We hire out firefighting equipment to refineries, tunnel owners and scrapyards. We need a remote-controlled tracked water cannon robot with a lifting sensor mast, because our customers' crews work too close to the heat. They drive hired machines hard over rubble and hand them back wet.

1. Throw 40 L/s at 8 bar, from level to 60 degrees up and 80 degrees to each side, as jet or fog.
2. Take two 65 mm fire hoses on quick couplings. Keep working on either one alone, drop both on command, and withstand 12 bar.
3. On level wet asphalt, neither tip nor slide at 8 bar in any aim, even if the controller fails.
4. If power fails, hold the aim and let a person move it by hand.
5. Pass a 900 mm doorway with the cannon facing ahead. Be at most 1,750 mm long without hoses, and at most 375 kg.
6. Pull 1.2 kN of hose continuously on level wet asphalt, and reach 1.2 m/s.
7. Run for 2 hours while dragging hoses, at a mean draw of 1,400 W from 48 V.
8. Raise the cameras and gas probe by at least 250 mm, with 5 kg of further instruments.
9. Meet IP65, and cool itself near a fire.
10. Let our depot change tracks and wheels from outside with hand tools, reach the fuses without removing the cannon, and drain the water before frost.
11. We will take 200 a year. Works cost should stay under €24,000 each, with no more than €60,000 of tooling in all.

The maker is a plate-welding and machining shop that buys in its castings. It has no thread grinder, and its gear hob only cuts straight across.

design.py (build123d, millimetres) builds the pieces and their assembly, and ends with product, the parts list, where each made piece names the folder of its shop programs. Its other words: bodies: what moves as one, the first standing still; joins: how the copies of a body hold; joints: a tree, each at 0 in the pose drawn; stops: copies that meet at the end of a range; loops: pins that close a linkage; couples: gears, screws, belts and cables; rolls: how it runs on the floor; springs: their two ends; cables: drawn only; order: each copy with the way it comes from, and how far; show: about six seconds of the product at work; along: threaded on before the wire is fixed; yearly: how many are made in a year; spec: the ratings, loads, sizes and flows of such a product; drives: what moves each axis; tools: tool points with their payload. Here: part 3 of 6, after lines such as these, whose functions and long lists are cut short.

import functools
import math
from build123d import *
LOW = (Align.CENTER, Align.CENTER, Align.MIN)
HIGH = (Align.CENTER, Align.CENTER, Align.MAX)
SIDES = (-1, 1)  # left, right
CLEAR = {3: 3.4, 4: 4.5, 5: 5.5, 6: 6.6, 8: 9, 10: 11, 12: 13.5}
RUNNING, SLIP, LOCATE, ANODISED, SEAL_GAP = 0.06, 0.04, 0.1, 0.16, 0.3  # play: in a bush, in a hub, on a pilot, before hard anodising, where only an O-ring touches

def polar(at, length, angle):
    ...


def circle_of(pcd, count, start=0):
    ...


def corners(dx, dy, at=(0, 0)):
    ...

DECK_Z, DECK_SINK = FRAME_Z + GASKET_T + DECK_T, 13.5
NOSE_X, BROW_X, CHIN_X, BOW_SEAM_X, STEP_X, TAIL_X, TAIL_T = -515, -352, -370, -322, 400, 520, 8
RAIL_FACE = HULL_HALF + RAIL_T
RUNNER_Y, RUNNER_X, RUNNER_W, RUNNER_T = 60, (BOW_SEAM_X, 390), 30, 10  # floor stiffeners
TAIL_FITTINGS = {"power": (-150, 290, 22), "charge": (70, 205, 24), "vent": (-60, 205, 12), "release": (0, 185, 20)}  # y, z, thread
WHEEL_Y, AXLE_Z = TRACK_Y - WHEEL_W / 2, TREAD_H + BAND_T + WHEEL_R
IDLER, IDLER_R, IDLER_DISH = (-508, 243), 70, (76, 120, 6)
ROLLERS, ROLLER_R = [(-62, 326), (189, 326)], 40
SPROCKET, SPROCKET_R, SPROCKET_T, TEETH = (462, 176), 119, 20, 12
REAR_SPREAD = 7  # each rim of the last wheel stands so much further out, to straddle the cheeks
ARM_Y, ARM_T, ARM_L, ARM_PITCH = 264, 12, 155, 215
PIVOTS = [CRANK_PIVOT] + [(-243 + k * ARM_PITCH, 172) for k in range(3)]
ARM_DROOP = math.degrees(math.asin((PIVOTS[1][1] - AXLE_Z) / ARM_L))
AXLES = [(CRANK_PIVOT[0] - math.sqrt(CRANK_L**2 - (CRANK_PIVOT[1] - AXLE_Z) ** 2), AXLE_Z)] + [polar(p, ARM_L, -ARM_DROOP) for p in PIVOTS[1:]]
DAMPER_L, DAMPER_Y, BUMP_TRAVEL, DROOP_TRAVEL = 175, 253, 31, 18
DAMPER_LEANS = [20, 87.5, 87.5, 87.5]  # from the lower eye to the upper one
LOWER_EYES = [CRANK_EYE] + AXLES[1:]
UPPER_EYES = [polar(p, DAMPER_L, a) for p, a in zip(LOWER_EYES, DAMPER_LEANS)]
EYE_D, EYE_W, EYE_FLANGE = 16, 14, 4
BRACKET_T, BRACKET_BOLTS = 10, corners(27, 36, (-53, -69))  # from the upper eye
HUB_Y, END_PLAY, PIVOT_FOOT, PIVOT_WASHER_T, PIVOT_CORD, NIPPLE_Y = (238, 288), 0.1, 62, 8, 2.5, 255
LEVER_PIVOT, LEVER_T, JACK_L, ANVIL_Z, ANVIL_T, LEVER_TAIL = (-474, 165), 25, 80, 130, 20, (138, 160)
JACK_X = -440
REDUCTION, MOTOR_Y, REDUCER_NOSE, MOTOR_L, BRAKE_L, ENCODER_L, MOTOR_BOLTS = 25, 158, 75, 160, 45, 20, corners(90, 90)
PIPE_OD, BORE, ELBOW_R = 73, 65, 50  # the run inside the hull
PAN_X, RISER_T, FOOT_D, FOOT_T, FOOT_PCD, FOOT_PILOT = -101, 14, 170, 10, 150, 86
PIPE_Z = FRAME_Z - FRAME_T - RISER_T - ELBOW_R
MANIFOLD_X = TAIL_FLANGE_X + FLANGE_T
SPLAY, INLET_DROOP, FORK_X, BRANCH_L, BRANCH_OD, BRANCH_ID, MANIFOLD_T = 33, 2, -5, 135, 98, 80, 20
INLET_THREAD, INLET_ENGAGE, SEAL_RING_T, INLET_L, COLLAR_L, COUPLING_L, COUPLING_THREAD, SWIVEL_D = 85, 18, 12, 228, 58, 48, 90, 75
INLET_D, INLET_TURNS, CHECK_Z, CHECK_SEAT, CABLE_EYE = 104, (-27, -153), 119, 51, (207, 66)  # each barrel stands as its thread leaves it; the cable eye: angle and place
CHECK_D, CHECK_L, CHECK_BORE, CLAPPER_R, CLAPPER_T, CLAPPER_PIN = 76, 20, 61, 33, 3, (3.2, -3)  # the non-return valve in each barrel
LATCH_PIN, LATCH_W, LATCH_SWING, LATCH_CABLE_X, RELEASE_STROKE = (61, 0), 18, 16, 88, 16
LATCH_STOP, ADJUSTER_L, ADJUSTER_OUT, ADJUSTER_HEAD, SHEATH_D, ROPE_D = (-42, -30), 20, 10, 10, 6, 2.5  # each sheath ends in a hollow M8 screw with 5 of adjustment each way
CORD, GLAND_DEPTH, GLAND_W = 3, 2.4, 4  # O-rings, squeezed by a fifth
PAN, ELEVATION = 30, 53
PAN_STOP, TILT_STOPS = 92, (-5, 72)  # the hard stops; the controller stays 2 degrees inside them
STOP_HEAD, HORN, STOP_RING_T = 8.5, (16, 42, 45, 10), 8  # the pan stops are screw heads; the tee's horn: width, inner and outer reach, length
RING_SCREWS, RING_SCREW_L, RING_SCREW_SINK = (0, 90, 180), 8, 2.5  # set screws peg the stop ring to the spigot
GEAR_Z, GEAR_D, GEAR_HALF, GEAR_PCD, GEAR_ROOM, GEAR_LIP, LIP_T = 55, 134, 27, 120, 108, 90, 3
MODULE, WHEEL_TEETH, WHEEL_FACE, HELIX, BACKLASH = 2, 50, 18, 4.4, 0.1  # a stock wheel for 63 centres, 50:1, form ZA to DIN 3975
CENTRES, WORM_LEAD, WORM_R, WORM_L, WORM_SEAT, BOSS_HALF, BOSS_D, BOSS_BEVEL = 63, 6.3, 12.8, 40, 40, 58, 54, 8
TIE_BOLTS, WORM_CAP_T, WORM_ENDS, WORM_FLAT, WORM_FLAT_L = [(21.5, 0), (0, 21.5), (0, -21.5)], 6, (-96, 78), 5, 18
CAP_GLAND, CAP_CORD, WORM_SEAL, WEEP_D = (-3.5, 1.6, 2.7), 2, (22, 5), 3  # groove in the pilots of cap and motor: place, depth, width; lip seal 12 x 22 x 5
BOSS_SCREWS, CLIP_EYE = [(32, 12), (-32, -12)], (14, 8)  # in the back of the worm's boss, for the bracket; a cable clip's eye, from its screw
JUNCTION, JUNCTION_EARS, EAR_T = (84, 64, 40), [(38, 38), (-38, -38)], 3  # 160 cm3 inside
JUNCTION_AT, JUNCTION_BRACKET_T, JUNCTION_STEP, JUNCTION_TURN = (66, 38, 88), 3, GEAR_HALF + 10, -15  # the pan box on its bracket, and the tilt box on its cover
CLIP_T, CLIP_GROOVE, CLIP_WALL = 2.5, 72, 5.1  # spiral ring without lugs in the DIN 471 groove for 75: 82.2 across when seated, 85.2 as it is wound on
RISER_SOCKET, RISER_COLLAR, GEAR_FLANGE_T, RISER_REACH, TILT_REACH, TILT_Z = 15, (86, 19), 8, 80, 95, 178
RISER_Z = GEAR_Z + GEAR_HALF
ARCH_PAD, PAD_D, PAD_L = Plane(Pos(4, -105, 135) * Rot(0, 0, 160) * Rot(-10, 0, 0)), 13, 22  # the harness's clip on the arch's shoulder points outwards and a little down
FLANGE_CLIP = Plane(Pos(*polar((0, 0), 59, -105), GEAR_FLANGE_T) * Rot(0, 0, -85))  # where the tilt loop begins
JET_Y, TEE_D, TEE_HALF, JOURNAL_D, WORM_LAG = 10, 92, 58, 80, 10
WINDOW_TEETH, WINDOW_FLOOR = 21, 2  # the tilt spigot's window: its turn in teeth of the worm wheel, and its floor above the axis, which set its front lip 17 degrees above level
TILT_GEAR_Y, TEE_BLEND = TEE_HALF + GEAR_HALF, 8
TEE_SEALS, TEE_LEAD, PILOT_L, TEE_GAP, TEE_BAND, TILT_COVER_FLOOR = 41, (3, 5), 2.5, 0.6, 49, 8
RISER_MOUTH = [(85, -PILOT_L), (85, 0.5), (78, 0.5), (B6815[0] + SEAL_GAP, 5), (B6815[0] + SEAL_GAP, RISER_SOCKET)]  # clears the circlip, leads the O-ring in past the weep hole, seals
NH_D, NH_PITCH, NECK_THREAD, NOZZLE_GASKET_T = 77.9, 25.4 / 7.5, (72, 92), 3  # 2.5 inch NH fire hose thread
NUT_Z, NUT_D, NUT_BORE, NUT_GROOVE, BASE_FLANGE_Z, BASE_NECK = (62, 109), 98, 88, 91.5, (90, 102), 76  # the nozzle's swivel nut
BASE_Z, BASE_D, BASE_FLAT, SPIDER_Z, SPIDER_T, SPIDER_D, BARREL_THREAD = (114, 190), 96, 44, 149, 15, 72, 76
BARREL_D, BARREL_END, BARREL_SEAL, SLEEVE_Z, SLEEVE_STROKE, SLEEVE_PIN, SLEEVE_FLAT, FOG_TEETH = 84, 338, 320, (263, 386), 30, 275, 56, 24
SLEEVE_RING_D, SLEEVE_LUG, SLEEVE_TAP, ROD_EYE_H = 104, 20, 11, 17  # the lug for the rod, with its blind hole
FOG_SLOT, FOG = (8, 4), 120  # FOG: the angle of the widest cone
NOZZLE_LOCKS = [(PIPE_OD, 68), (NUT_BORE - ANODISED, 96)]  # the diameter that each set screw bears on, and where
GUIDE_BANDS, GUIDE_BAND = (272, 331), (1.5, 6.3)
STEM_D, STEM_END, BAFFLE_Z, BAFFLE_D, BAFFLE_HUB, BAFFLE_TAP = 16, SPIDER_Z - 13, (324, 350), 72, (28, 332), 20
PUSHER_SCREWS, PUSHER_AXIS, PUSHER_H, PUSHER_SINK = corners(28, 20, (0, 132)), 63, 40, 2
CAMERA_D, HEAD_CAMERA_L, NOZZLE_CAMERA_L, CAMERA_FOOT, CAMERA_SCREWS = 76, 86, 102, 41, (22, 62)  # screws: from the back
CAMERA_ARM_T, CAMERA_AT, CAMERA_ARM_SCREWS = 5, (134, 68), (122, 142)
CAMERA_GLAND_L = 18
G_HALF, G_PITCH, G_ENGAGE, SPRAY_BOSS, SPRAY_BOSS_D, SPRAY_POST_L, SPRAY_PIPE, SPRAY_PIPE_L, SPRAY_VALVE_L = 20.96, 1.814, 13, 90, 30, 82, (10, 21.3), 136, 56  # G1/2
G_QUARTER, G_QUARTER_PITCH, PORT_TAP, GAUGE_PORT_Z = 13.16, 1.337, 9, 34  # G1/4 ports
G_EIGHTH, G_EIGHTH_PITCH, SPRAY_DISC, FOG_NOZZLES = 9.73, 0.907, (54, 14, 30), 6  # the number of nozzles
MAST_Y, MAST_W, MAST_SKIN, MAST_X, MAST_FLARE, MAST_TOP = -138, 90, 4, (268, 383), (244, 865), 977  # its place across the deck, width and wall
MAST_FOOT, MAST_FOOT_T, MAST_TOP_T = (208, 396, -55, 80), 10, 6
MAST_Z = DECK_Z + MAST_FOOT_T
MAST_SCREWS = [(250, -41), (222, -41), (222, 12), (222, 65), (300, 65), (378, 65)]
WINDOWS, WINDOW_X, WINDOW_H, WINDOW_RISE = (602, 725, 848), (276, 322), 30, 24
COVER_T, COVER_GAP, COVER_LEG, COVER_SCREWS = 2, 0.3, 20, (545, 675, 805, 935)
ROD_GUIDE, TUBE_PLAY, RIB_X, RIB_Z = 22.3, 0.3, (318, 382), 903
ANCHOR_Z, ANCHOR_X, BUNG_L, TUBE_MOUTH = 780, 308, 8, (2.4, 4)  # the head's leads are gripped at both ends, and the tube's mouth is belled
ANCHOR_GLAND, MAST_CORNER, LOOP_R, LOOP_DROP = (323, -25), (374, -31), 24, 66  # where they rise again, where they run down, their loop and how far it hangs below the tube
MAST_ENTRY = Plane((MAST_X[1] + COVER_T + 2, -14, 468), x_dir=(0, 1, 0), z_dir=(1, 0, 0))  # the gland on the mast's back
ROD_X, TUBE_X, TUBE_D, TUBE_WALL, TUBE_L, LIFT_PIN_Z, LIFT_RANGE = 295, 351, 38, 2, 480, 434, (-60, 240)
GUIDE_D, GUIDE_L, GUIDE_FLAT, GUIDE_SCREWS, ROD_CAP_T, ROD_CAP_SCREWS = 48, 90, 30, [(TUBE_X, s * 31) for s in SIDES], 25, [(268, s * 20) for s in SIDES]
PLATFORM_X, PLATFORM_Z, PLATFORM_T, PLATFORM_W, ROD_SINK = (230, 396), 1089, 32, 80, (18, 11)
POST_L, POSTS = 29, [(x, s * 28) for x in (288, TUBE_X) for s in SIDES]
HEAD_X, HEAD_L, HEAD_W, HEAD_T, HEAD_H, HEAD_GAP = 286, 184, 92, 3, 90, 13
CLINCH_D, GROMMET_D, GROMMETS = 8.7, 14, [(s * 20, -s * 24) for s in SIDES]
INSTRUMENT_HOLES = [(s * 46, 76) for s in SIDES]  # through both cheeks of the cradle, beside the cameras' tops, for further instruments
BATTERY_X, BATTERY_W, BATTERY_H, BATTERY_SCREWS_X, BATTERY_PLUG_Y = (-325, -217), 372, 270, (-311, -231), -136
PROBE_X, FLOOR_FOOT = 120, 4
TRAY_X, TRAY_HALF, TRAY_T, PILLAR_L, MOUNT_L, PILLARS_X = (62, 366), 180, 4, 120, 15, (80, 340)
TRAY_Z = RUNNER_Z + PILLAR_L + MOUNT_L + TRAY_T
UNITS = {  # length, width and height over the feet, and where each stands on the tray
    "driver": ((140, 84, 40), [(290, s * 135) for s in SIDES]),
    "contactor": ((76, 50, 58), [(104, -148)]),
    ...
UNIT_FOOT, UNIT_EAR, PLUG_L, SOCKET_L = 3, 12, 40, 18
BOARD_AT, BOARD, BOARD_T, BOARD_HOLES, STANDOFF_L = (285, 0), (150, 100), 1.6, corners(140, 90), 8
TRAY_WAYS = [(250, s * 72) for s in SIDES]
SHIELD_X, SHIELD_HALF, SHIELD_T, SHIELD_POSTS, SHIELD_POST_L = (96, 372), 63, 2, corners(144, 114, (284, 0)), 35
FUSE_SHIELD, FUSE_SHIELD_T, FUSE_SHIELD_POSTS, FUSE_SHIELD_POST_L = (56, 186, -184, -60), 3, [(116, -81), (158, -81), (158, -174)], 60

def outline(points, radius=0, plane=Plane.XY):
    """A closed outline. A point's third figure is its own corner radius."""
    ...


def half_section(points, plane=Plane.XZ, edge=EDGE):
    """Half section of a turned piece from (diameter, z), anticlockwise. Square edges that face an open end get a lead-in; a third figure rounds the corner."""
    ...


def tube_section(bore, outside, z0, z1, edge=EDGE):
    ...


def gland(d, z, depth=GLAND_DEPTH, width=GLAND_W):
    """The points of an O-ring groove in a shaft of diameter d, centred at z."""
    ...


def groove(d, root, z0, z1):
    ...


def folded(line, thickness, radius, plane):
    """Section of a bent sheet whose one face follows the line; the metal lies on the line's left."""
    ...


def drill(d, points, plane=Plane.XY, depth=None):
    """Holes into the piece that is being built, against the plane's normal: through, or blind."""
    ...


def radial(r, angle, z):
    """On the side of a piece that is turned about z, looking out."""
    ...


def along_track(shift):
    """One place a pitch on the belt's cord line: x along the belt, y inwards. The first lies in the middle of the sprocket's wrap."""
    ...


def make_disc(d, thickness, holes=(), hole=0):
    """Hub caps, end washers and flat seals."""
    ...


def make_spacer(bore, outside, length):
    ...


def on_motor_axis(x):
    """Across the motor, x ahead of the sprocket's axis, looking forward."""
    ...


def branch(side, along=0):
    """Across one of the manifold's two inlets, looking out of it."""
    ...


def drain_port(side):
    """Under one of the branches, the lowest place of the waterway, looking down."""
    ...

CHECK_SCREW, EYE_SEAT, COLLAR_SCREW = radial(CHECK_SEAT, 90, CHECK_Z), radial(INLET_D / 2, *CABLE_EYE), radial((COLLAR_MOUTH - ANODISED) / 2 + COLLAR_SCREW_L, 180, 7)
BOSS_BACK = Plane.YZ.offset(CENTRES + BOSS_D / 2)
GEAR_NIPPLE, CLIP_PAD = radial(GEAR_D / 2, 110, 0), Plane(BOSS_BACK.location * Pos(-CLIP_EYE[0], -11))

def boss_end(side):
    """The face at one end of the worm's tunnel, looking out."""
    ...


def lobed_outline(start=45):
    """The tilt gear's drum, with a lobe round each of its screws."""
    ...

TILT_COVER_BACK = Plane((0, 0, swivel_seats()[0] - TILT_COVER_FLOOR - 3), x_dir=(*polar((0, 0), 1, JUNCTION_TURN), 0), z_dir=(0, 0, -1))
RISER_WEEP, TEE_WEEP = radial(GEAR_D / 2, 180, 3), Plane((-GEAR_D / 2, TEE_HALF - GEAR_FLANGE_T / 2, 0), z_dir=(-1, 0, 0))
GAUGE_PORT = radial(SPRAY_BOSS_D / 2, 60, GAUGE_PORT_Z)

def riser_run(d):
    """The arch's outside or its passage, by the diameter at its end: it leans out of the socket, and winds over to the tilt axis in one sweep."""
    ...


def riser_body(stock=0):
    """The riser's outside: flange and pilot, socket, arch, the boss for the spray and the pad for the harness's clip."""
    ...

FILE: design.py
def make_riser_bend():
    """Turns with the pan housing, on which its flange (z = 0) is piloted, and seals on the spigot. What passes the O-ring leaves by the weep hole, not through the gears."""
    with BuildPart() as part:
        add(riser_body())
        revolve(half_section([(0, -PILOT_L), *RISER_MOUTH, (0, RISER_SOCKET)], edge=0), Axis.Z, mode=Mode.SUBTRACT)
        add(riser_run(BORE), mode=Mode.SUBTRACT)
        drill(G_HALF, [(0, 0)], Plane.XY.offset(SPRAY_BOSS), 16)
        drill(19, [(0, 0)], Plane.XY.offset(SPRAY_BOSS), SPRAY_BOSS - RISER_COLLAR[1])
        drill(WEEP_D, [(0, 0)], RISER_WEEP, GEAR_D / 2)
        drill(CLEAR[6], circle_of(GEAR_PCD, 4, 45), Plane.XY.offset(GEAR_FLANGE_T), GEAR_FLANGE_T)
        drill(4, [(0, 0)], ARCH_PAD, 7)
        drill(4, [(0, 0)], FLANGE_CLIP, GEAR_FLANGE_T)
    return part.part


def tee_relief(bore):
    wide, half = JOURNAL_D + TEE_LEAD[0], BORE / 2 + 2
    return [(bore, bore - wide - half), (wide, -half), (wide, half), (bore, half + wide - bore)]

def tee_body(stock=0):
    """The tee's outside: barrel, flange and pilot along y, the nozzle's neck along z, and the horn that meets the stop ring."""
    with BuildPart() as part:
        flange, face, pilot, (z0, z1) = TEE_HALF - GEAR_FLANGE_T, TEE_HALF + stock, GEAR_LIP - LOCATE + 2 * stock, NECK_THREAD
        barrel = [(0, -TEE_HALF), (TEE_D, -TEE_HALF), (TEE_D, flange, 4), (GEAR_ROOM, flange), (GEAR_ROOM, face), (pilot, face), (pilot, face + PILOT_L), (0, face + PILOT_L)]
        revolve(half_section(barrel, Plane.XY, 0), Axis.Y)
        revolve(half_section([(0, 20), (PIPE_OD, 20), (PIPE_OD, z0), (NH_D + 2 * stock, z0), (NH_D + 2 * stock, z1 + stock), (0, z1 + stock)], edge=0), Axis.Z)
        fillet(part.edges().filter_by(GeomType.BSPLINE), TEE_BLEND)
        extrude(Plane.XZ.offset(-flange) * lobed_outline(45 + WORM_LAG), face - flange, dir=(0, 1, 0))
        width, inner, outer, length = HORN
        with Locations((0, -TEE_HALF, -inner)):
            Box(width, 2 * length, outer - inner, align=HIGH)
    return part.part


def make_outlet_tee():
    """Tilts round the spigot, which lies along y; the jet leaves along z. Its bore leads the O-rings in at both ends, and is relieved where they pass the neck."""
    with BuildPart() as part:
        add(tee_body())
        end, mouth = TEE_HALF + PILOT_L, JOURNAL_D + TEE_LEAD[0]
        bore = [(0, -TEE_HALF), (mouth, -TEE_HALF), (JOURNAL_D, TEE_LEAD[1] - TEE_HALF), *tee_relief(JOURNAL_D), (JOURNAL_D, end - TEE_LEAD[1]), (mouth, end), (0, end)]
        revolve(half_section(bore, Plane.XY, 0), Axis.Y, mode=Mode.SUBTRACT)
        drill(BORE, [(0, 0)], Plane.XY.offset(NECK_THREAD[1]), NECK_THREAD[1])
        drill(6, circle_of(GEAR_PCD, 4, 45 + WORM_LAG), Plane.XZ.offset(GEAR_FLANGE_T - TEE_HALF), GEAR_FLANGE_T)
        drill(WEEP_D, [(0, 0)], TEE_WEEP, GEAR_D / 2)
    return part.part


def make_stop_ring():
    """Pegged to the tilt spigot, so that no weld pulls the journal out of round; the tee's horn swings in its gap."""
    with BuildPart() as part:
        with BuildSketch():
            Circle(TEE_D / 2)
            Circle((JOURNAL_D - TEE_GAP + LOCATE) / 2, mode=Mode.SUBTRACT)
            half = (TILT_STOPS[1] - TILT_STOPS[0]) / 2
            root = polar((0, 0), HORN[0] / 2, half)
            tip = polar(root, TEE_D, half - 90)
            add(outline([root, tip, (-tip[0], tip[1]), (-root[0], root[1])]), mode=Mode.SUBTRACT)
        extrude(amount=STOP_RING_T)
        for angle in RING_SCREWS:
            drill(5, [(0, 0)], radial(TEE_D / 2, angle, STOP_RING_T / 2), TEE_D / 4)
    return part.part


# ---- Nozzle: drawn from the tilt axis, z along the jet and x on top
def make_nozzle_gasket():
    return make_disc(NH_D - 0.4, NOZZLE_GASKET_T, [(0, 0)], BORE + 1)


def make_nozzle_nut():
    """Draws the base on to its gasket while the nozzle is held upright, so nothing else turns. It takes a pin spanner, and two set screws lock it."""
    with BuildPart() as part:
        (z0, z1), floor, ring = NUT_Z, BASE_FLANGE_Z[0] - 2, BASE_FLANGE_Z[1]
        inside = [(NH_D, z0), (NH_D, floor), (NUT_BORE, floor), *groove(NUT_BORE, NUT_GROOVE, ring - 0.15, ring + CLIP_T), (NUT_BORE, z1)]
        revolve(half_section([(NUT_D, z0), (NUT_D, z1)] + inside[::-1]), Axis.Z)
        for d, z in NOZZLE_LOCKS:
            drill(6, [(0, 0)], radial(NUT_D / 2, 180, z), NUT_D / 4)
        for angle in range(30, 360, 60):
            drill(5, [(0, 0)], radial(NUT_D / 2, angle, floor - 8), 5)
    return part.part


def make_nozzle_base():
    """Its flange holds the gasket, is piloted on the tee's neck, and is caught in the nut by a spiral ring."""
    with BuildPart() as part:
        (z0, z1), (tail, ring), seat, face = BASE_Z, BASE_FLANGE_Z, NECK_THREAD[1] + 0.8 * NOZZLE_GASKET_T, SPIDER_Z + SPIDER_T
        pilot, flange = NH_D + SEAL_GAP, NUT_BORE - ANODISED
        inside = [(pilot, tail), (pilot, seat), (BORE, seat), (BORE, SPIDER_Z), (SPIDER_D + 0.4, SPIDER_Z), (SPIDER_D + 0.4, face - 1), (77, face - 1), (77, face + 4), (BARREL_THREAD, face + 4), (BARREL_THREAD, z1 - GLAND_DEPTH), (83, z1 - GLAND_DEPTH), (83, z1)]
        revolve(half_section([(flange, tail), (flange, ring), (BASE_NECK, ring), (BASE_NECK, z0), (BASE_D, z0), (BASE_D, z1)] + inside[::-1]), Axis.Z)
        top, left = Plane.YZ.offset(BASE_FLAT), Plane.XZ.offset(BASE_FLAT)
        split(bisect_by=top, keep=Keep.BOTTOM)
        split(bisect_by=left, keep=Keep.BOTTOM)
        drill(5, PUSHER_SCREWS, top, 10)
        drill(5, [(0, z) for z in CAMERA_ARM_SCREWS], left, 8)
    return part.part


def fog_rise(width):
    return width / math.tan(math.radians(FOG / 2))


def make_nozzle_barrel():
    """The sleeve slides on two PTFE bands, 59 apart, with the O-ring between them squeezed by 15 %."""
    with BuildPart() as part:
        z0, shoulder, d = SPIDER_Z + SPIDER_T, BASE_Z[1], BARREL_D - SEAL_GAP
        outside = [(70, z0), (70, z0 + 1), (BARREL_THREAD, z0 + 4), *groove(BARREL_THREAD, 73, shoulder - 6, shoulder - 3), (BARREL_THREAD, shoulder), (88, shoulder), (88, shoulder + 8), (d, shoulder + 8)]
        rear, front = (gland(d, z, GUIDE_BAND[0] - (SEAL_GAP - RUNNING) / 2, GUIDE_BAND[1] + 0.2) for z in GUIDE_BANDS)
        outside += [*rear, *gland(d, BARREL_SEAL), *front, (d, BARREL_END)]
        revolve(half_section([(BORE, z0), *outside, (BORE + 6, BARREL_END), (BORE, BARREL_END - fog_rise(3))]), Axis.Z)
    return part.part


def sleeve_section():
    (z0, z1), over = SLEEVE_Z, SLEEVE_FLAT + 1 - SLEEVE_RING_D / 2
    outside = [(SLEEVE_RING_D + 2 * over, z0), (SLEEVE_RING_D + 2 * over, z0 + 24 - 2 * over), (94, z0 + 34), (94, z1 - 36), (136, z1 - 10), (136, z1)]
    return half_section([(BARREL_D + 2, z0), *outside, (122, z1), (BARREL_D, z1 - 22), (BARREL_D, z0 + 3)])


def sleeve_ring():
    """The sleeve's rear ring with its lug."""
    with BuildSketch() as sketch:
        Circle(SLEEVE_RING_D / 2)
        half = [(SLEEVE_FLAT - 10, SLEEVE_LUG / 2 + 10), (SLEEVE_FLAT, SLEEVE_LUG / 2)]
        add(outline(half + [(x, -y) for x, y in half[::-1]]))
        fillet([v for v in sketch.vertices() if 0 < v.X < SLEEVE_FLAT - 1], 10)
    return sketch.sketch


def make_nozzle_sleeve():
    """Forward, its bore gathers the water into a jet; drawn back, the water fans out over the teeth as fog. The rod's screw ends in a lug, so no hole meets the seals."""
    with BuildPart() as part:
        z0, z1 = SLEEVE_Z
        revolve(sleeve_section(), Axis.Z)
        with BuildSketch(Plane.XY.offset(z0)):
            Circle(SLEEVE_RING_D)
            add(sleeve_ring(), mode=Mode.SUBTRACT)
        extrude(amount=30, mode=Mode.SUBTRACT)
        with Locations((0, 0, z1)), PolarLocations(62, FOG_TEETH):
            Box(24, *FOG_SLOT, align=HIGH, mode=Mode.SUBTRACT)
        drill(6, [(0, SLEEVE_PIN)], Plane.YZ.offset(SLEEVE_FLAT), SLEEVE_TAP)
    return part.part


def spider_windows():
    with BuildSketch() as sketch:
        Circle(BORE / 2 - 1)
        Circle(10, mode=Mode.SUBTRACT)
        with PolarLocations(BORE / 4, 3):
            Rectangle(BORE / 2, 6, mode=Mode.SUBTRACT)
        fillet(sketch.vertices(), 6.5)
    return sketch.sketch


def make_spider():
    """Three deep vanes straighten the stream and hold the baffle against 3.5 kN at 1.2 MPa."""
    with BuildPart() as part:
        revolve(tube_section(10.2, SPIDER_D, 0, SPIDER_T), Axis.Z)
        extrude(spider_windows(), SPIDER_T, mode=Mode.SUBTRACT)
    return part.part


def make_baffle_stem():
    with BuildPart() as part:
        z0, z1 = SPIDER_Z + SPIDER_T, BAFFLE_Z[0]
        revolve(half_section([(0, STEM_END), (10, STEM_END), (10, z0), (STEM_D, z0), (STEM_D, z1), (7.8, z1), (7.8, z1 + 3), (10, z1 + 3), (10, z1 + 15), (0, z1 + 15)]), Axis.Z)
    return part.part


def make_baffle():
    with BuildPart() as part:
        z0, z1, hub, cone = *BAFFLE_Z, *BAFFLE_HUB
        revolve(half_section([(0, z0), (hub, z0), (hub, cone), (BAFFLE_D, cone + fog_rise((BAFFLE_D - hub) / 2)), (BAFFLE_D, z1), (0, z1)]), Axis.Z)
        drill(10, [(0, 0)], Plane.XY.offset(z0).reverse(), BAFFLE_TAP)
    return part.part


def make_sleeve_actuator():
    """Moves the sleeve against the water on its cone and the grip of its O-ring."""
    with BuildPart() as part:
        top, z0, z1 = BASE_FLAT + PUSHER_H, BASE_Z[0], SLEEVE_Z[0] - SLEEVE_STROKE - 2
        with BuildSketch(Plane.XY.offset(z0)):
            with Locations((top - PUSHER_H / 2, 0)):
                RectangleRounded(PUSHER_H, 44, 3)
            with Locations(*[(top - 9, s * 22) for s in SIDES]):
                Rectangle(1.5, 2, mode=Mode.SUBTRACT)  # the lid's seam
        extrude(amount=z1 - z0)
        with Locations((top, 0, SLEEVE_PIN - 87)):
            Box(4, 34, 96, align=(Align.MAX, Align.CENTER, Align.MIN))
        drill(12.1, [(PUSHER_AXIS, 0)], Plane.XY.offset(SLEEVE_Z[0]), 120)
        with Locations(Plane.YZ.offset(top)), Locations(*PUSHER_SCREWS):
            CounterBoreHole(CLEAR[5] / 2, 4.75, PUSHER_SINK)
        drill(12, [(0, SLEEVE_PIN)], Plane.YZ)
    return part.part


def make_sleeve_rod():
    with BuildPart() as part:
        with Locations((PUSHER_AXIS, 0, SLEEVE_PIN)):
            Cylinder(6, 97, align=HIGH)
        with BuildSketch(Plane.YZ.offset(SLEEVE_FLAT)), Locations((0, SLEEVE_PIN)):
            Circle(8)
        extrude(amount=ROD_EYE_H)
        drill(6.2, [(0, SLEEVE_PIN)], Plane.YZ)
    return part.part


def make_camera_arm():
    """Drawn in the nozzle's x and z."""
    with BuildPart() as part:
        x, z = CAMERA_AT
        extrude(outline([(-14, NUT_Z[1] + 3), (36, NUT_Z[1] + 3), (62, z + 16), (x + 16, z + 8), (x + 16, z + 78), (60, 170), (-14, 154)], 8), CAMERA_ARM_T)
        drill(CLEAR[5], [(0, at) for at in CAMERA_ARM_SCREWS] + [(x, z + at) for at in CAMERA_SCREWS])
    return part.part


def make_camera(end):
    """Sealed stainless camera: z along its view from its back, its foot on the -x side."""
    with BuildPart() as part:
        d = CAMERA_D
        revolve(half_section([(0, 0), (d - 12, 0), (d, 6), *groove(d, d - 3, 24, 28), (d, end - 14), (d + 4, end - 14), (d + 4, end), (40, end), (40, end - 6), (0, end - 6)]), Axis.Z)
        with Locations((-CAMERA_FOOT, 0, 10)):
            Box(12, 24, 60, align=(Align.MIN, Align.CENTER, Align.MIN))
        drill(5, [(0, z) for z in CAMERA_SCREWS], Plane((-CAMERA_FOOT, 0, 0), x_dir=(0, -1, 0), z_dir=(-1, 0, 0)), 10)
    return part.part


def make_nozzle_camera():
    with BuildPart() as part:
        add(make_camera(NOZZLE_CAMERA_L))
        with BuildSketch():
            RegularPolygon(11, 6, major_radius=False)
        extrude(amount=-8)
        Cylinder(8, CAMERA_GLAND_L, align=HIGH)
    return part.part


def make_camera_glass(end):
    with BuildPart() as part:
        with Locations((0, 0, end - 6)):
            Cylinder(20, 4, align=LOW)
    return part.part


def spray_post_section():
    end, run = SPRAY_POST_L, G_ENGAGE + 5
    return half_section([(SPRAY_PIPE[0], 0), (G_HALF, 0), *groove(G_HALF, SPRAY_BOSS_D, run, end - run), (G_HALF, end), (SPRAY_PIPE[0], end)])


def make_spray_post():
    """Taps the spray's water from the riser, so that it crosses the pan axis inside the swivel and needs no hose; the spray valve stands on it.

    Its side port takes the pressure transmitter: five bores and a bend behind the main valve's disc, and facing the flow, it reads what the monitor gets, less 0.4 bar while the spray runs, which the controller allows for.
    """
    with BuildPart() as part:
        revolve(spray_post_section(), Axis.Z)
        drill(G_QUARTER, [(0, 0)], GAUGE_PORT, PORT_TAP)
        drill(11.8, [(0, 0)], GAUGE_PORT, SPRAY_BOSS_D / 2)
    return part.part


def make_spray_pipe():
    with BuildPart() as part:
        (bore, d), run, end = SPRAY_PIPE, G_ENGAGE + 4, SPRAY_PIPE_L
        revolve(half_section([(bore, 0), (G_HALF, 0), (G_HALF, run), (d, run + 2), (d, end - run - 2), (G_HALF, end - run), (G_HALF, end), (bore, end)]), Axis.Z)
    return part.part


def make_spray_valve():
    with BuildPart() as part:
        with BuildSketch():
            RectangleRounded(40, 36, 6)
        extrude(amount=SPRAY_VALVE_L)
        with BuildSketch(Plane.YZ.offset(20)), Locations((0, SPRAY_VALVE_L / 2)):
            RectangleRounded(34, 40, 6)
        extrude(amount=44)
        drill(12, [(0, 0)])
        drill(G_HALF, [(0, 0)], Plane.XY.reverse(), G_ENGAGE)
        drill(G_HALF, [(0, 0)], Plane.XY.offset(SPRAY_VALVE_L), G_ENGAGE)
    return part.part


def spray_jets():
    d, z0, z1 = SPRAY_DISC
    return [radial(d / 2, 360 * k / FOG_NOZZLES - PAN, (z0 + z1) / 2) for k in range(FOG_NOZZLES)]


def spray_head_section():
    (d, z0, z1), thread = SPRAY_DISC, G_ENGAGE + 3
    bore = half_section([(0, 0), (G_HALF, 0), (G_HALF, thread), (19.1, thread), (19.1, z1 - 3), (0, z1 - 3)], edge=0)
    return half_section([(0, 0), (32, 0), (32, z0), (d, z0), (d, z1), (0, z1)]) - bore


def make_spray_head():
    """Its full-cone nozzles overlap all round, from 60 degrees down to 60 up: 0.6 L/s of fog over deck, tracks, mast and raised head."""
    with BuildPart() as part:
        revolve(spray_head_section(), Axis.Z)
        for mouth in spray_jets():
            drill(G_EIGHTH, [(0, 0)], mouth, PORT_TAP)
            drill(8.8, [(0, 0)], mouth, SPRAY_DISC[0] / 2)
    return part.part


def make_fitting(thread, across, body, length, bore=0):
    """A fog nozzle, relief valve or pressure transmitter: a taper thread below z = 0, then a hexagon and a round body."""
    with BuildPart() as part:
        add(make_hexagon(across, min(6, length - 2), shank=(thread, PORT_TAP - 1)))
        Cylinder(body / 2, length, align=LOW)
        if bore:
            drill(bore, [(0, 0)])
    return part.part


# ---------------------------------------------------------------- Mast: drawn at its x and z, with y from its own middle
def mast_front_line():
    return [(MAST_FLARE[0], MAST_TOP), (MAST_X[0], MAST_FLARE[1]), (MAST_X[0], MAST_Z)]


def make_mast_side():
    with BuildPart() as part:
        extrude(outline(mast_front_line() + [(MAST_X[1], MAST_Z), (MAST_X[1], MAST_TOP)]), MAST_SKIN)
        x0, x1 = WINDOW_X
        for z in WINDOWS:
            extrude(outline([(x0, z), (x1, z + WINDOW_RISE), (x1, z + WINDOW_RISE + WINDOW_H), (x0, z + WINDOW_H)], 2), MAST_SKIN, mode=Mode.SUBTRACT)
        drill(4, [(MAST_X[1] - 8, z) for z in COVER_SCREWS])
        drill(8.2, [(ROD_X, LIFT_PIN_Z)])
    return part.part


def make_mast_front():
    with BuildPart() as part:
        top, *rest = mast_front_line()
        extrude(folded([polar(top, 0.22 * MAST_SKIN, -78), *rest], MAST_SKIN, MAST_SKIN, Plane.XZ), MAST_W / 2 - MAST_SKIN, both=True)
    return part.part


def make_mast_foot():
    with BuildPart() as part:
        x0, x1, y0, y1 = MAST_FOOT
        extrude(outline([(x0, y0), (x1, y0), (x1, y1), (x0, y1)], 8), MAST_FOOT_T)
        x0, x1, y = MAST_X[0] + MAST_SKIN + 1, MAST_X[1] - 5, MAST_W / 2 - MAST_SKIN - 0.2
        extrude(outline([(x0, -y), (x1, -y), (x1, y), (x0, y)], 3), MAST_FOOT_T, mode=Mode.SUBTRACT)
        drill(CLEAR[6], MAST_SCREWS)
    return part.part


def make_mast_top():
    with BuildPart() as part:
        x0, x1, y = MAST_FLARE[0], MAST_X[1] + COVER_T, MAST_W / 2
        extrude(outline([(x0, -y), (x1, -y), (x1, y), (x0, y)], 2), MAST_TOP_T)
        drill(40.4, [(ROD_X, 0)])
        drill(GUIDE_D + 0.3, [(TUBE_X, 0)])
        drill(5, GUIDE_SCREWS + ROD_CAP_SCREWS)
    return part.part


def make_mast_web(x0, hole):
    with BuildPart() as part:
        x1, y = RIB_X[1], MAST_W / 2 - MAST_SKIN
        extrude(outline([(x0, -y), (x1, -y), (x1, y), (x0, y)], 2), MAST_TOP_T)
        drill(hole, [(TUBE_X, 0)])
    return part.part


def make_mast_rib():
    """Holds the guide bush's lower end, so that a knock on the head doesn't bend its flange or the lift rod."""
    return make_mast_web(RIB_X[0], GUIDE_D + 0.3)


def make_lead_anchor():
    """The head's three leads hang out of the guide tube and rise again to its gland. Their loop rolls 150 for the lift's 300, bent to five diameters."""
    with BuildPart() as part:
        add(make_mast_web(ANCHOR_X, TUBE_D + 4))
        drill(44, [(ROD_X, 0)])
        drill(20, [ANCHOR_GLAND])
        with BuildSketch(), Locations((RIB_X[1], MAST_SKIN - MAST_W / 2)):
            RectangleRounded(32, 36, 7)
        extrude(amount=MAST_TOP_T, mode=Mode.SUBTRACT)
    return part.part


def make_mast_cover():
    with BuildPart() as part:
        x, y = MAST_X[1] + COVER_T + 2, MAST_W / 2 + COVER_T + COVER_GAP
        extrude(folded([(x - COVER_LEG, -y), (x, -y), (x, y), (x - COVER_LEG, y)], COVER_T, COVER_T, Plane.XY.offset(MAST_Z + 5)), MAST_TOP - MAST_Z - 6)
        drill(CLEAR[4], [(MAST_X[1] - 8, z) for z in COVER_SCREWS], Plane.XZ)
        drill(20.4, [(0, 0)], MAST_ENTRY)
    return part.part


def make_lift_actuator():
    """Self-locking screw actuator, its motor beside the foot of its tube."""
    with BuildPart() as part:
        x0, z0 = ROD_X - 21, LIFT_PIN_Z - 14
        with BuildSketch(Plane.XY.offset(z0)), Locations((x0 + 25, 0)):
            RectangleRounded(50, MAST_W - 2 * MAST_SKIN - 0.8, 6)
        extrude(amount=44)
        with BuildSketch(Plane.XY.offset(z0 + 20)), Locations((x0 + 38, 18)):
            RectangleRounded(76, 44, 12)
        extrude(amount=24)
        with Locations((ROD_X, 0, z0)):
            Cylinder(20, MAST_TOP + MAST_TOP_T - z0, align=LOW)
        with Locations((ROD_X + 36, 20, z0 + 44)):
            Cylinder(18, 90, align=LOW)
        drill(22.1, [(ROD_X, 0)], Plane.XY.offset(MAST_TOP + MAST_TOP_T), 480)
        drill(8.2, [(ROD_X, LIFT_PIN_Z)], Plane.XZ)
    return part.part


def make_lift_rod():
    with BuildPart() as part:
        with Locations((ROD_X, 0, PLATFORM_Z)):
            Cylinder(11, 520, align=HIGH)
        drill(10, [(ROD_X, 0)], Plane.XY.offset(PLATFORM_Z), 22)
    return part.part


def make_rod_cap():
    """Guides and wipes the lift rod."""
    with BuildPart() as part:
        extrude(outline([(252, -30), (318, -30), (318, 30), (252, 30)], 6), ROD_CAP_T)
        drill(ROD_GUIDE, [(ROD_X, 0)])
        drill(CLEAR[5], ROD_CAP_SCREWS)
    return part.part


def make_guide_bush():
    with BuildPart() as part:
        bore = TUBE_D + TUBE_PLAY
        revolve(half_section([(bore, -GUIDE_L), (GUIDE_D, -GUIDE_L), (GUIDE_D, 0), (74, 0), (74, 5), (bore, 5)]), Axis.Z)
        split(bisect_by=Plane.YZ.offset(-GUIDE_FLAT))
        drill(CLEAR[5], [(x - TUBE_X, y) for x, y in GUIDE_SCREWS])
    return part.part


def make_guide_tube():
    with BuildPart() as part:
        bore = TUBE_D - 2 * TUBE_WALL
        revolve(half_section([(bore + TUBE_MOUTH[0], 0), (TUBE_D, 0), (TUBE_D, TUBE_L), (bore, TUBE_L), (bore, TUBE_MOUTH[1])], edge=0), Axis.Z)
    return part.part


def bung_section():
    return tube_section(0, TUBE_D - 2 * TUBE_WALL - 0.2, 0, BUNG_L)


def make_tube_bung():
    """Its gland grips the upper end of the head's three leads."""
    with BuildPart() as part:
        revolve(bung_section(), Axis.Z)
        drill(20, [(0, 0)])
    return part.part


def make_platform():
    with BuildPart() as part:
        (x0, x1), y = PLATFORM_X, PLATFORM_W / 2
        extrude(outline([(x0, -y), (x1, -y), (x1, y), (x0, y)], 5), PLATFORM_T)
        drill(TUBE_D + TUBE_PLAY, [(TUBE_X, 0)])
        drill(CLEAR[6], POSTS)
        with Locations((ROD_X, 0, PLATFORM_T)):
            CounterBoreHole(CLEAR[10] / 2, ROD_SINK[0] / 2, ROD_SINK[1])
        for z in (8, 24):
            drill(6, [(0, z)], Plane.YZ.offset(x1), x1 - TUBE_X - 10)
    return part.part


def make_head_post():
    return make_spacer(CLEAR[6], 20, POST_L)


def make_head_cradle():
    """A channel whose cheeks rise in two arches, one beside each camera. The origin is the middle of its underside."""
    with BuildPart() as part:
        x, y = HEAD_L / 2, HEAD_W / 2
        extrude(folded([(-y, HEAD_H), (-y, 0), (y, 0), (y, HEAD_H)], HEAD_T, HEAD_T, Plane.YZ), x, both=True)
        cheek = [(x, -1), (x, HEAD_H - 18, 10), (x / 2, HEAD_H + 3, 40), (0, HEAD_H - 17, 14), (-x / 2, HEAD_H + 3, 40), (-x, HEAD_H - 18, 10), (-x, -1)]
        extrude(outline(cheek, plane=Plane.XZ), HEAD_W, both=True, mode=Mode.INTERSECT)
        drill(CLEAR[5], [(s * (HEAD_GAP + z), 0) for s in SIDES for z in CAMERA_SCREWS])
        drill(CLINCH_D, [(px - HEAD_X, py) for px, py in POSTS])
        drill(12, [(0, 0)])
        drill(GROMMET_D, GROMMETS)
        drill(CLEAR[6], INSTRUMENT_HOLES, Plane.XZ)
    return part.part


def make_grommet():
    with BuildPart() as part:
        lip = GROMMET_D + 3
        revolve(half_section([(10, -1.5), (lip, -1.5), *groove(lip, GROMMET_D, 0, HEAD_T), (lip, HEAD_T + 1.5), (10, HEAD_T + 1.5)]), Axis.Z)
    return part.part


def make_gas_detector():
    with BuildPart() as part:
        revolve(half_section([(0, -10), (12, -10), (12, 0), (22, 0), (22, 76), (16, 80), (8, 80), (8, 96), (0, 96)]), Axis.Z)
    return part.part


def make_antenna(height, coils):
    with BuildPart() as part:
        whip = [p for z in coils for p in groove(4, 10, z - 19, z + 19)]
        revolve(half_section([(0, -14), (16, -14), (16, 0), (38, 0), (38, 22), (24, 42), (24, 88), (4, 92), *whip, (4, height - 10), (7, height - 8), (7, height - 2), (4, height), (0, height)]), Axis.Z)
    return part.part


# ---------------------------------------------------------------- Electrics
def make_stud_unit(thread, behind, front):
    """A lamp, button, socket or gland that screws into a plate whose outer face is z = 0; front is its half section outside."""
    with BuildPart() as part:
        revolve(half_section([(0, -behind), (thread, -behind), (thread, 0), *front, (0, front[-1][1])]), Axis.Z)
    return part.part


def gland_seat(angle, at):
    """On a wall of a junction box, looking out."""
    return Plane(Rot(0, 0, angle) * Pos(JUNCTION[angle % 180 > 0] / 2, at, JUNCTION[2] / 2 - 2) * Rot(0, 90, 0))


def make_junction_box(glands):
    with BuildPart() as part:
        length, width, height = JUNCTION
        with BuildSketch(), Locations(*[(x, y - math.copysign(8, y)) for x, y in JUNCTION_EARS]):
            SlotCenterToCenter(16, 10, rotation=90)
        extrude(amount=EAR_T)
        with BuildSketch():
            RectangleRounded(length, width, 5)
        extrude(amount=height)
        with BuildSketch(Plane.XY.offset(height - 7)):  # the lid's seam
            Rectangle(length, width)
            RectangleRounded(length - 2, width - 2, 4, mode=Mode.SUBTRACT)
        extrude(amount=1, mode=Mode.SUBTRACT)
        drill(7, corners(length - 12, width - 12), Plane.XY.offset(height), 2)
        drill(CLEAR[4], JUNCTION_EARS)
        for angle, at, (across, reach) in glands:
            with BuildSketch(gland_seat(angle, at)):
                RegularPolygon(across / 2, 6, major_radius=False)
            extrude(amount=reach - 6)
            with Locations(gland_seat(angle, at)):
                Cylinder(across / 2 - 2, reach, align=LOW)
    return part.part


def make_junction_bracket():
    """Steps in from the back of the pan gear's boss, and holds the junction box above it."""
    with BuildPart() as part:
        (x, y, z), t, foot = JUNCTION_AT, JUNCTION_BRACKET_T, BOSS_BACK.origin.X
        line = [(x - t, z + JUNCTION_EARS[0][1] + 7), (x - t, JUNCTION_STEP), (foot, JUNCTION_STEP), (foot, BOSS_BEVEL - GEAR_HALF)]
        extrude(folded(line, t, t, Plane.XZ), 2 * BOSS_HALF, both=True)
        half, wide, (top, low) = BOSS_SCREWS[0][0] + 8, JUNCTION[0] / 2 + 3, (line[0][1], line[-1][1])
        blank = [(-half, low), (half, low), (half, 0), (y + wide, GEAR_HALF - t), (y + wide, top), (y - wide, top), (y - wide, GEAR_HALF - t), (-half, 0)]
        extrude(outline(blank, 4, Plane.YZ), 2 * foot, mode=Mode.INTERSECT)
        drill(CLEAR[4], BOSS_SCREWS, BOSS_BACK)
        drill(4, [(y + a, z + b) for a, b in JUNCTION_EARS], BOSS_BACK)
    return part.part


def make_cable_clip(d):
    with BuildPart() as part:
        with BuildSketch(Plane.XZ):
            with Locations((4, 0.5)):
                Rectangle(20, 1)
            with Locations(CLIP_EYE):
                Circle(CLIP_EYE[1] - 0.1)
                Circle(d / 2, mode=Mode.SUBTRACT)
        extrude(amount=6, both=True)
        drill(CLEAR[4], [(0, 0)])
    return part.part


def make_deck_gland():
    with BuildPart() as part:
        revolve(half_section([(14, -8), (20, -8), (20, 0), (26, 0), (26, 18), (20, 24), (14, 24)]), Axis.Z)
        with BuildSketch():
            RegularPolygon(13.5, 6, major_radius=False)
            Circle(10, mode=Mode.SUBTRACT)
        extrude(amount=5)
    return part.part


def make_harness_plug():
    with BuildPart() as part:
        revolve(half_section([(22, 4), (30, 4), (30, 18), (24, 20), (24, PLUG_L - 6), (16, PLUG_L), (0, PLUG_L), (0, 14), (22, 14)]), Axis.Z)
    return part.part


def make_tow_eye():
    with BuildPart() as part:
        revolve(half_section([(0, -20), (12, -20), (12, 0), (30, 0), (26, 10), (0, 10)]), Axis.Z)
        with Locations((0, 0, 27)):
            Torus(21, 6, rotation=(90, 0, 0))
    return part.part


def make_cable_eye():
    with BuildPart() as part:
        add(make_hexagon(10, 4, shank=(5, 6)))
        with Locations((0, 0, 10)):
            Torus(6, 2, rotation=(0, 90, 0))
    return part.part


def make_battery():
    """Stands in the bow, ahead of the pipework. With the monitor panned right, its plug drawn and four screws out, it lifts out by its handle, leaning 20 degrees forward from half way up."""
    with BuildPart() as part:
        (x0, x1), y = BATTERY_X, BATTERY_W / 2
        extrude(outline([(x0, -y), (x1, -y), (x1, y), (x0, y)], 8), BATTERY_H)
        with Locations(*[(x, s * RUNNER_Y, FLOOR_FOOT) for x in BATTERY_X for s in SIDES]):
            Box(48, 22, BATTERY_H, align=LOW, mode=Mode.SUBTRACT)
        with Locations((x1, BATTERY_PLUG_Y, BATTERY_H - 36)):
            Box(120, 84, 36, align=LOW, mode=Mode.SUBTRACT)
            Box(50, 60, 26, align=(Align.MAX, Align.CENTER, Align.MIN))
        with Locations(((x0 + x1) / 2, 0, BATTERY_H)):
            Box(25, 160, 16, align=LOW)
            Box(25, 150, 12, align=LOW, mode=Mode.SUBTRACT)
            Box(56, 120, 14, align=HIGH, mode=Mode.SUBTRACT)
        drill(CLEAR[8], [(x, s * RUNNER_Y) for x in BATTERY_SCREWS_X for s in SIDES])
    return part.part


def make_leak_probe():
    """Screwed to a floor runner; its toe hangs 1 above the floor."""
    with BuildPart() as part:
        toe = RUNNER_W / 2 + 5
        extrude(outline([(-10, 0), (toe, 0), (toe, 1 - RUNNER_T), (toe + 14, 1 - RUNNER_T), (toe + 14, 16), (10, 16), (10, FLOOR_FOOT), (-10, FLOOR_FOOT)], plane=Plane.YZ), 12, both=True)
        drill(CLEAR[6], [(0, 0)])
    return part.part


def unit_holes(kind):
    length, width, _ = UNITS[kind][0]
    return corners(length - UNIT_EAR, width - 20) if width > 60 else [(s * (length - UNIT_EAR) / 2, 0) for s in SIDES]


def unit_screws():
    return [(x + dx, y + dy) for kind, (_, places) in UNITS.items() for x, y in places for dx, dy in unit_holes(kind)]


def make_unit(kind):
    """A cased electrical unit on a foot plate; the large ones are finned."""
    with BuildPart() as part:
        length, width, height = UNITS[kind][0]
        Box(length, width, UNIT_FOOT, align=LOW)
        with BuildSketch():
            RectangleRounded(length - 2 * UNIT_EAR, width, 3)
        extrude(amount=height)
        if width > 60:
            with Locations((0, 0, height)), GridLocations(1, 10, 1, int(width / 10) - 1):
                Box(length, 5, 8, align=HIGH, mode=Mode.SUBTRACT)
        drill(CLEAR[4], unit_holes(kind))
    return part.part

def make_tray():
    with BuildPart() as part:
        (x0, x1), y = TRAY_X, TRAY_HALF
        extrude(outline([(x0, -y), (x1, -y), (x1, y), (x0, y)], 10), TRAY_T)
        drill(4, unit_screws() + SHIELD_POSTS + FUSE_SHIELD_POSTS)
        drill(3, [(BOARD_AT[0] + x, BOARD_AT[1] + y) for x, y in BOARD_HOLES])
        drill(CLEAR[6], [(x, s * RUNNER_Y) for x in PILLARS_X for s in SIDES])
        with BuildSketch(), Locations(*TRAY_WAYS):
            SlotOverall(70, 26)
        extrude(amount=TRAY_T, mode=Mode.SUBTRACT)
    return part.part


def make_drip_shield():
    """Keeps what drips from the cold pipe off the board and the radios; with its screws out it slides away over the right driver."""
    with BuildPart() as part:
        (x0, x1), y = SHIELD_X, SHIELD_HALF
        extrude(outline([(x0, -y), (x1, -y), (x1, y), (x0, y)], 5), SHIELD_T)
        drill(CLEAR[4], SHIELD_POSTS)
    return part.part


def make_fuse_shield():
    """An insulating roof over contactor and main fuse, under the water main."""
    with BuildPart() as part:
        x0, x1, y0, y1 = FUSE_SHIELD
        extrude(outline([(x0, y0), (x1, y0), (x1, y1), (x0, y1)], 5), FUSE_SHIELD_T)
        drill(CLEAR[4], FUSE_SHIELD_POSTS)
    return part.part


def make_control_board():
    with BuildPart() as part:
        with BuildSketch():
            Rectangle(*BOARD)
        extrude(amount=BOARD_T)
        drill(3.2, BOARD_HOLES)
    return part.part


def make_pillar(thread, stud, across, length, sides):
    """A standoff or rubber mount: a stud below, a tapped hole above."""
    with BuildPart() as part:
        with BuildSketch():
            RegularPolygon(across / 2, sides, major_radius=False) if sides else Circle(across / 2)
        extrude(amount=length)
        Cylinder(thread / 2, stud, align=HIGH)
        drill(thread, [(0, 0)], Plane.XY.offset(length), min(length - 1.5, 10))
    return part.part


# ---------------------------------------------------------------- Standard parts
def make_screw(d, length, head, key):
    """head: the half section of the head, from its bearing face up; key: the hexagon socket's width."""
    with BuildPart() as part:
        revolve(half_section([(0, -length), (d - 1.2, -length), (d, 0.6 - length), *head, (0, head[-1][1])], edge=0), Axis.Z)
        with BuildSketch(Plane.XY.offset(head[-1][1])):
            RegularPolygon(key / 2, 6, major_radius=False)
        extrude(amount=-0.55 * (head[-1][1] - head[0][1]), mode=Mode.SUBTRACT)
    return part.part


@functools.cache
def socket_screw(d, length):
    head, key = {3: (5.5, 2.5), 4: (7, 3), 5: (8.5, 4), 6: (10, 5), 8: (13, 6), 10: (16, 8), 12: (18, 10), 16: (24, 14)}[d]
    return make_screw(d, length, [(d, 0), (head, 0), (head, 0.9 * d), (head - 0.17 * d, d)], key)


@functools.cache
def button_screw(d, length):
    head, key = {4: (7.6, 2.5), 5: (9.5, 3), 6: (10.5, 4), 8: (14, 5)}[d]
    return make_screw(d, length, [(d, 0), (head, 0), (head, 0.08 * d), (0.9 * head, 0.22 * d), (0.7 * head, 0.41 * d), (0.44 * head, 0.55 * d)], key)


def countersunk_screw(d, length, key):
    return make_screw(d, length, [(d, -0.62 * d), (2.24 * d, 0)], key)


def set_screw(d, length, key):
    return make_screw(d, length, [(d, -d), (d, 0)], key)


def make_stud(d, length):
    with BuildPart() as part:
        Cylinder(d / 2, length, align=HIGH)
    return part.part


def make_hexagon(across, height, bore=0, shank=None):
    with BuildPart() as part:
        with BuildSketch():
            RegularPolygon(across / 2, 6, major_radius=False)
        extrude(amount=height)
        bevel = across / 16
        revolve(half_section([(bore, 0), (across, 0), (1.16 * across, bevel), (1.16 * across, height - bevel), (across, height), (bore, height)], edge=0), Axis.Z, mode=Mode.INTERSECT)
        if shank:
            Cylinder(shank[0] / 2, shank[1], align=HIGH)
    return part.part


@functools.cache
def lock_nut(d):
    across, height, overall = {5: (8, 4.7, 6.2), 8: (13, 6.8, 9.2), 10: (16, 8.4, 11.4)}[d]
    with BuildPart() as part:
        add(make_hexagon(across, height, d))
        revolve(half_section([(d, height), (0.94 * across, height), (0.8 * across, overall), (d, overall)], edge=0), Axis.Z)
    return part.part


def make_clinch_nut():
    with BuildPart() as part:
        revolve(half_section([(6, -0.9), (CLINCH_D, -0.9), (CLINCH_D, 0), (11, 0), (11, 4), (6, 4)], edge=0), Axis.Z)
    return part.part


def make_grease_nipple():
    with BuildPart() as part:
        add(make_hexagon(7, 3, shank=(6, 5)))
        revolve(half_section([(0, 3), (5, 3), (4.5, 6.5), (6.5, 8), (4, 10), (0, 10)], edge=0), Axis.Z)
    return part.part


@functools.cache
def hex_bolt(length):
    return make_hexagon(16, 6.4, shank=(10, length))


@functools.cache
def make_ring(bore, outside, width, edge=0):
    """Washers, lip seals and bearing rings."""
    with BuildPart() as part:
        revolve(tube_section(bore, outside, 0, width, edge), Axis.Z)
    return part.part


def inner_ring(bearing):
    return make_ring(bearing[0], bearing[1], bearing[3], 0.3)


def outer_ring(bearing):
    return make_ring(bearing[1] + 0.1, bearing[2], bearing[3], 0.3)


@functools.cache
def make_circlip(bore, outside, width=CLIP_T, arc=345):
    with BuildPart() as part:
        revolve(tube_section(bore, outside, 0, width, 0), Axis.Z, arc)
    return part.part


def make_spiral_ring(bore):
    return make_circlip(bore, bore + 2 * CLIP_WALL, arc=355)


def make_guide_band(bore):
    with BuildPart() as part:
        thickness, width = GUIDE_BAND
        revolve(tube_section(bore - RUNNING - 2 * thickness, bore - RUNNING, -width / 2, width / 2, 0), Axis.Z, 357)
    return part.part


@functools.cache
def make_o_ring(bore, cord=CORD):
    with BuildPart() as part:
        Torus((bore + cord) / 2, cord / 2)
    return part.part


# ---------------------------------------------------------------- Places
FLIP = Rot(180, 0, 0)


def out(side, at, y, turn=0):
    """On one side of the robot at (x, z), y from the centre plane, with z pointing outwards."""
    return Pos(at[0], side * y, at[1]) * Rot(-side * 90, 0, 0) * Rot(0, 0, -side * turn)


def flat(side, at, y, thickness, turn=0):
    """The same for a plate that serves both sides; y is its inner face."""
    return Pos(at[0], -y if side < 0 else y + thickness, at[1]) * Rot(90, 0, 0) * Rot(0, 0, turn)


def pattern(places, points, z=0):
    return [place * Pos(x, y, z) for place in places for x, y in points]


def along(places, *levels):
    return [place * Pos(0, 0, z) for place in places for z in levels]


def on_pipe(x, z=PIPE_Z):
    return Plane.YZ.offset(x).location * Pos(0, z)


def on_tail(fitting):
    return on_pipe(TAIL_X + TAIL_T, 0) * Pos(*TAIL_FITTINGS[fitting][:2])


def on_tray(kind):
    return [Pos(x, y, TRAY_Z) for x, y in UNITS[kind][1]]


STATIONS = [(s, k) for s in SIDES for k in range(4)]  # the bell crank, then three trailing arms, left before right
ARM_TURNS = [180] + [-ARM_DROOP] * 3  # each hub's grease nipple lies behind its arm
HUBS = [out(s, PIVOTS[k], 0, ARM_TURNS[k]) for s, k in STATIONS]
WHEELS = [out(s, AXLES[k], WHEEL_Y) for s, k in STATIONS] + [out(s, IDLER, WHEEL_Y) for s in SIDES]
SPREADS = [REAR_SPREAD * (k == 3) for _, k in STATIONS]
TOP_ROLLERS = [out(s, at, WHEEL_Y) for s in SIDES for at in ROLLERS]
DAMPERS = [Pos(UPPER_EYES[k][0], s * DAMPER_Y, UPPER_EYES[k][1]) * Rot(0, 90 - DAMPER_LEANS[k], 0) for s, k in STATIONS]
TOP_PINS = [out(s, UPPER_EYES[k], RAIL_FACE + BRACKET_T) for s, k in STATIONS]
LOW_PINS = [out(s, LOWER_EYES[k], ARM_Y) * FLIP for s, k in STATIONS]
PIN_L, WASHER_T, AXLE_WASHER_T = EYE_FLANGE + EYE_W, 2, 4
AXLE_BACKS = [out(s, AXLES[0], ARM_Y) * FLIP for s in SIDES] + [out(s, at, RAIL_FACE) * FLIP for s in SIDES for at in ROLLERS] + [out(s, IDLER, RAIL_FACE) * FLIP for s in SIDES]
FIRST_LUG = along_track(0)[0].position
SPROCKET_TURN = math.degrees(math.atan2(FIRST_LUG.Y - SPROCKET[1], FIRST_LUG.X - SPROCKET[0])) - 180 / TEETH
DRIVES, SHAFTS = [out(s, SPROCKET, 0) for s in SIDES], [out(s, SPROCKET, 0, SPROCKET_TURN) for s in SIDES]
MOTORS = [drive * on_motor_axis(REDUCER_NOSE).location for drive in DRIVES]
JACKS = [Pos(JACK_X, s * (RAIL_FACE + LEVER_T / 2), 0) for s in SIDES]

MANIFOLD = Pos(MANIFOLD_X, 0, PIPE_Z) * Rot(0, INLET_DROOP, 0)
INLETS = [MANIFOLD * branch(s, BRANCH_L).location for s in SIDES]
COLLAR_AT = INLET_L + END_PLAY
BARRELS, COUPLINGS = [inlet * Rot(0, 0, turn) for inlet, turn in zip(INLETS, INLET_TURNS)], along(INLETS, COLLAR_AT + COLLAR_L)
CHECKS, CHECK_SEATS = along(INLETS, CHECK_Z - CHECK_L / 2), [barrel * CHECK_SCREW.location for barrel in BARRELS]
CLAPPERS = [check * Rot(0, 0, turn) * Pos(0, *CLAPPER_PIN) for check in CHECKS for turn in (0, 180)]
EYES = [barrel * EYE_SEAT.location for barrel in BARRELS]
ADJUSTERS = [coupling * Pos(LATCH_CABLE_X, 0, LATCH_STOP[0]) * FLIP for coupling in COUPLINGS]
COCK, RELIEF = (MANIFOLD * drain_port(s).offset(1).location for s in SIDES)
TURRET = Pos(PAN_X, 0, DECK_Z) * Rot(0, 0, PAN)
JET = TURRET * Pos(-TILT_REACH, JET_Y, TILT_Z) * Rot(0, ELEVATION - 90, 0)
GEARS = [TURRET * Pos(0, 0, GEAR_Z), JET * Pos(0, TILT_GEAR_Y, 0) * Rot(90, 0, 180 + WORM_LAG)]  # pan, tilt
SPIGOTS = [GEARS[0], GEARS[1] * Rot(0, 0, -WINDOW_TEETH * 360 / WHEEL_TEETH)]
MOTOR_ENDS = [gear * boss_end(end).location for gear, end in zip(GEARS, (1, -1))]
CAP_ENDS = [gear * boss_end(-end).location for gear, end in zip(GEARS, (1, -1))]
WORMS, HANDWHEELS = along(MOTOR_ENDS, -BOSS_HALF), along(CAP_ENDS, -WORM_ENDS[0] - BOSS_HALF - WORM_FLAT_L)
JUNCTIONS = [GEARS[0] * Pos(*JUNCTION_AT) * Plane.YZ.location, GEARS[1] * TILT_COVER_BACK.location]
RISER = TURRET * Pos(0, 0, RISER_Z)
CLIPS, HARNESS_CLIP = [GEARS[1] * CLIP_PAD.location, RISER * FLANGE_CLIP.location], RISER * ARCH_PAD.location
STOP_RING = JET * Rot(0, sum(TILT_STOPS) / 2 - ELEVATION, 0) * Plane.XZ.offset(TEE_HALF + 1).location
SPRAY = RISER * Pos(0, 0, SPRAY_BOSS - G_ENGAGE)
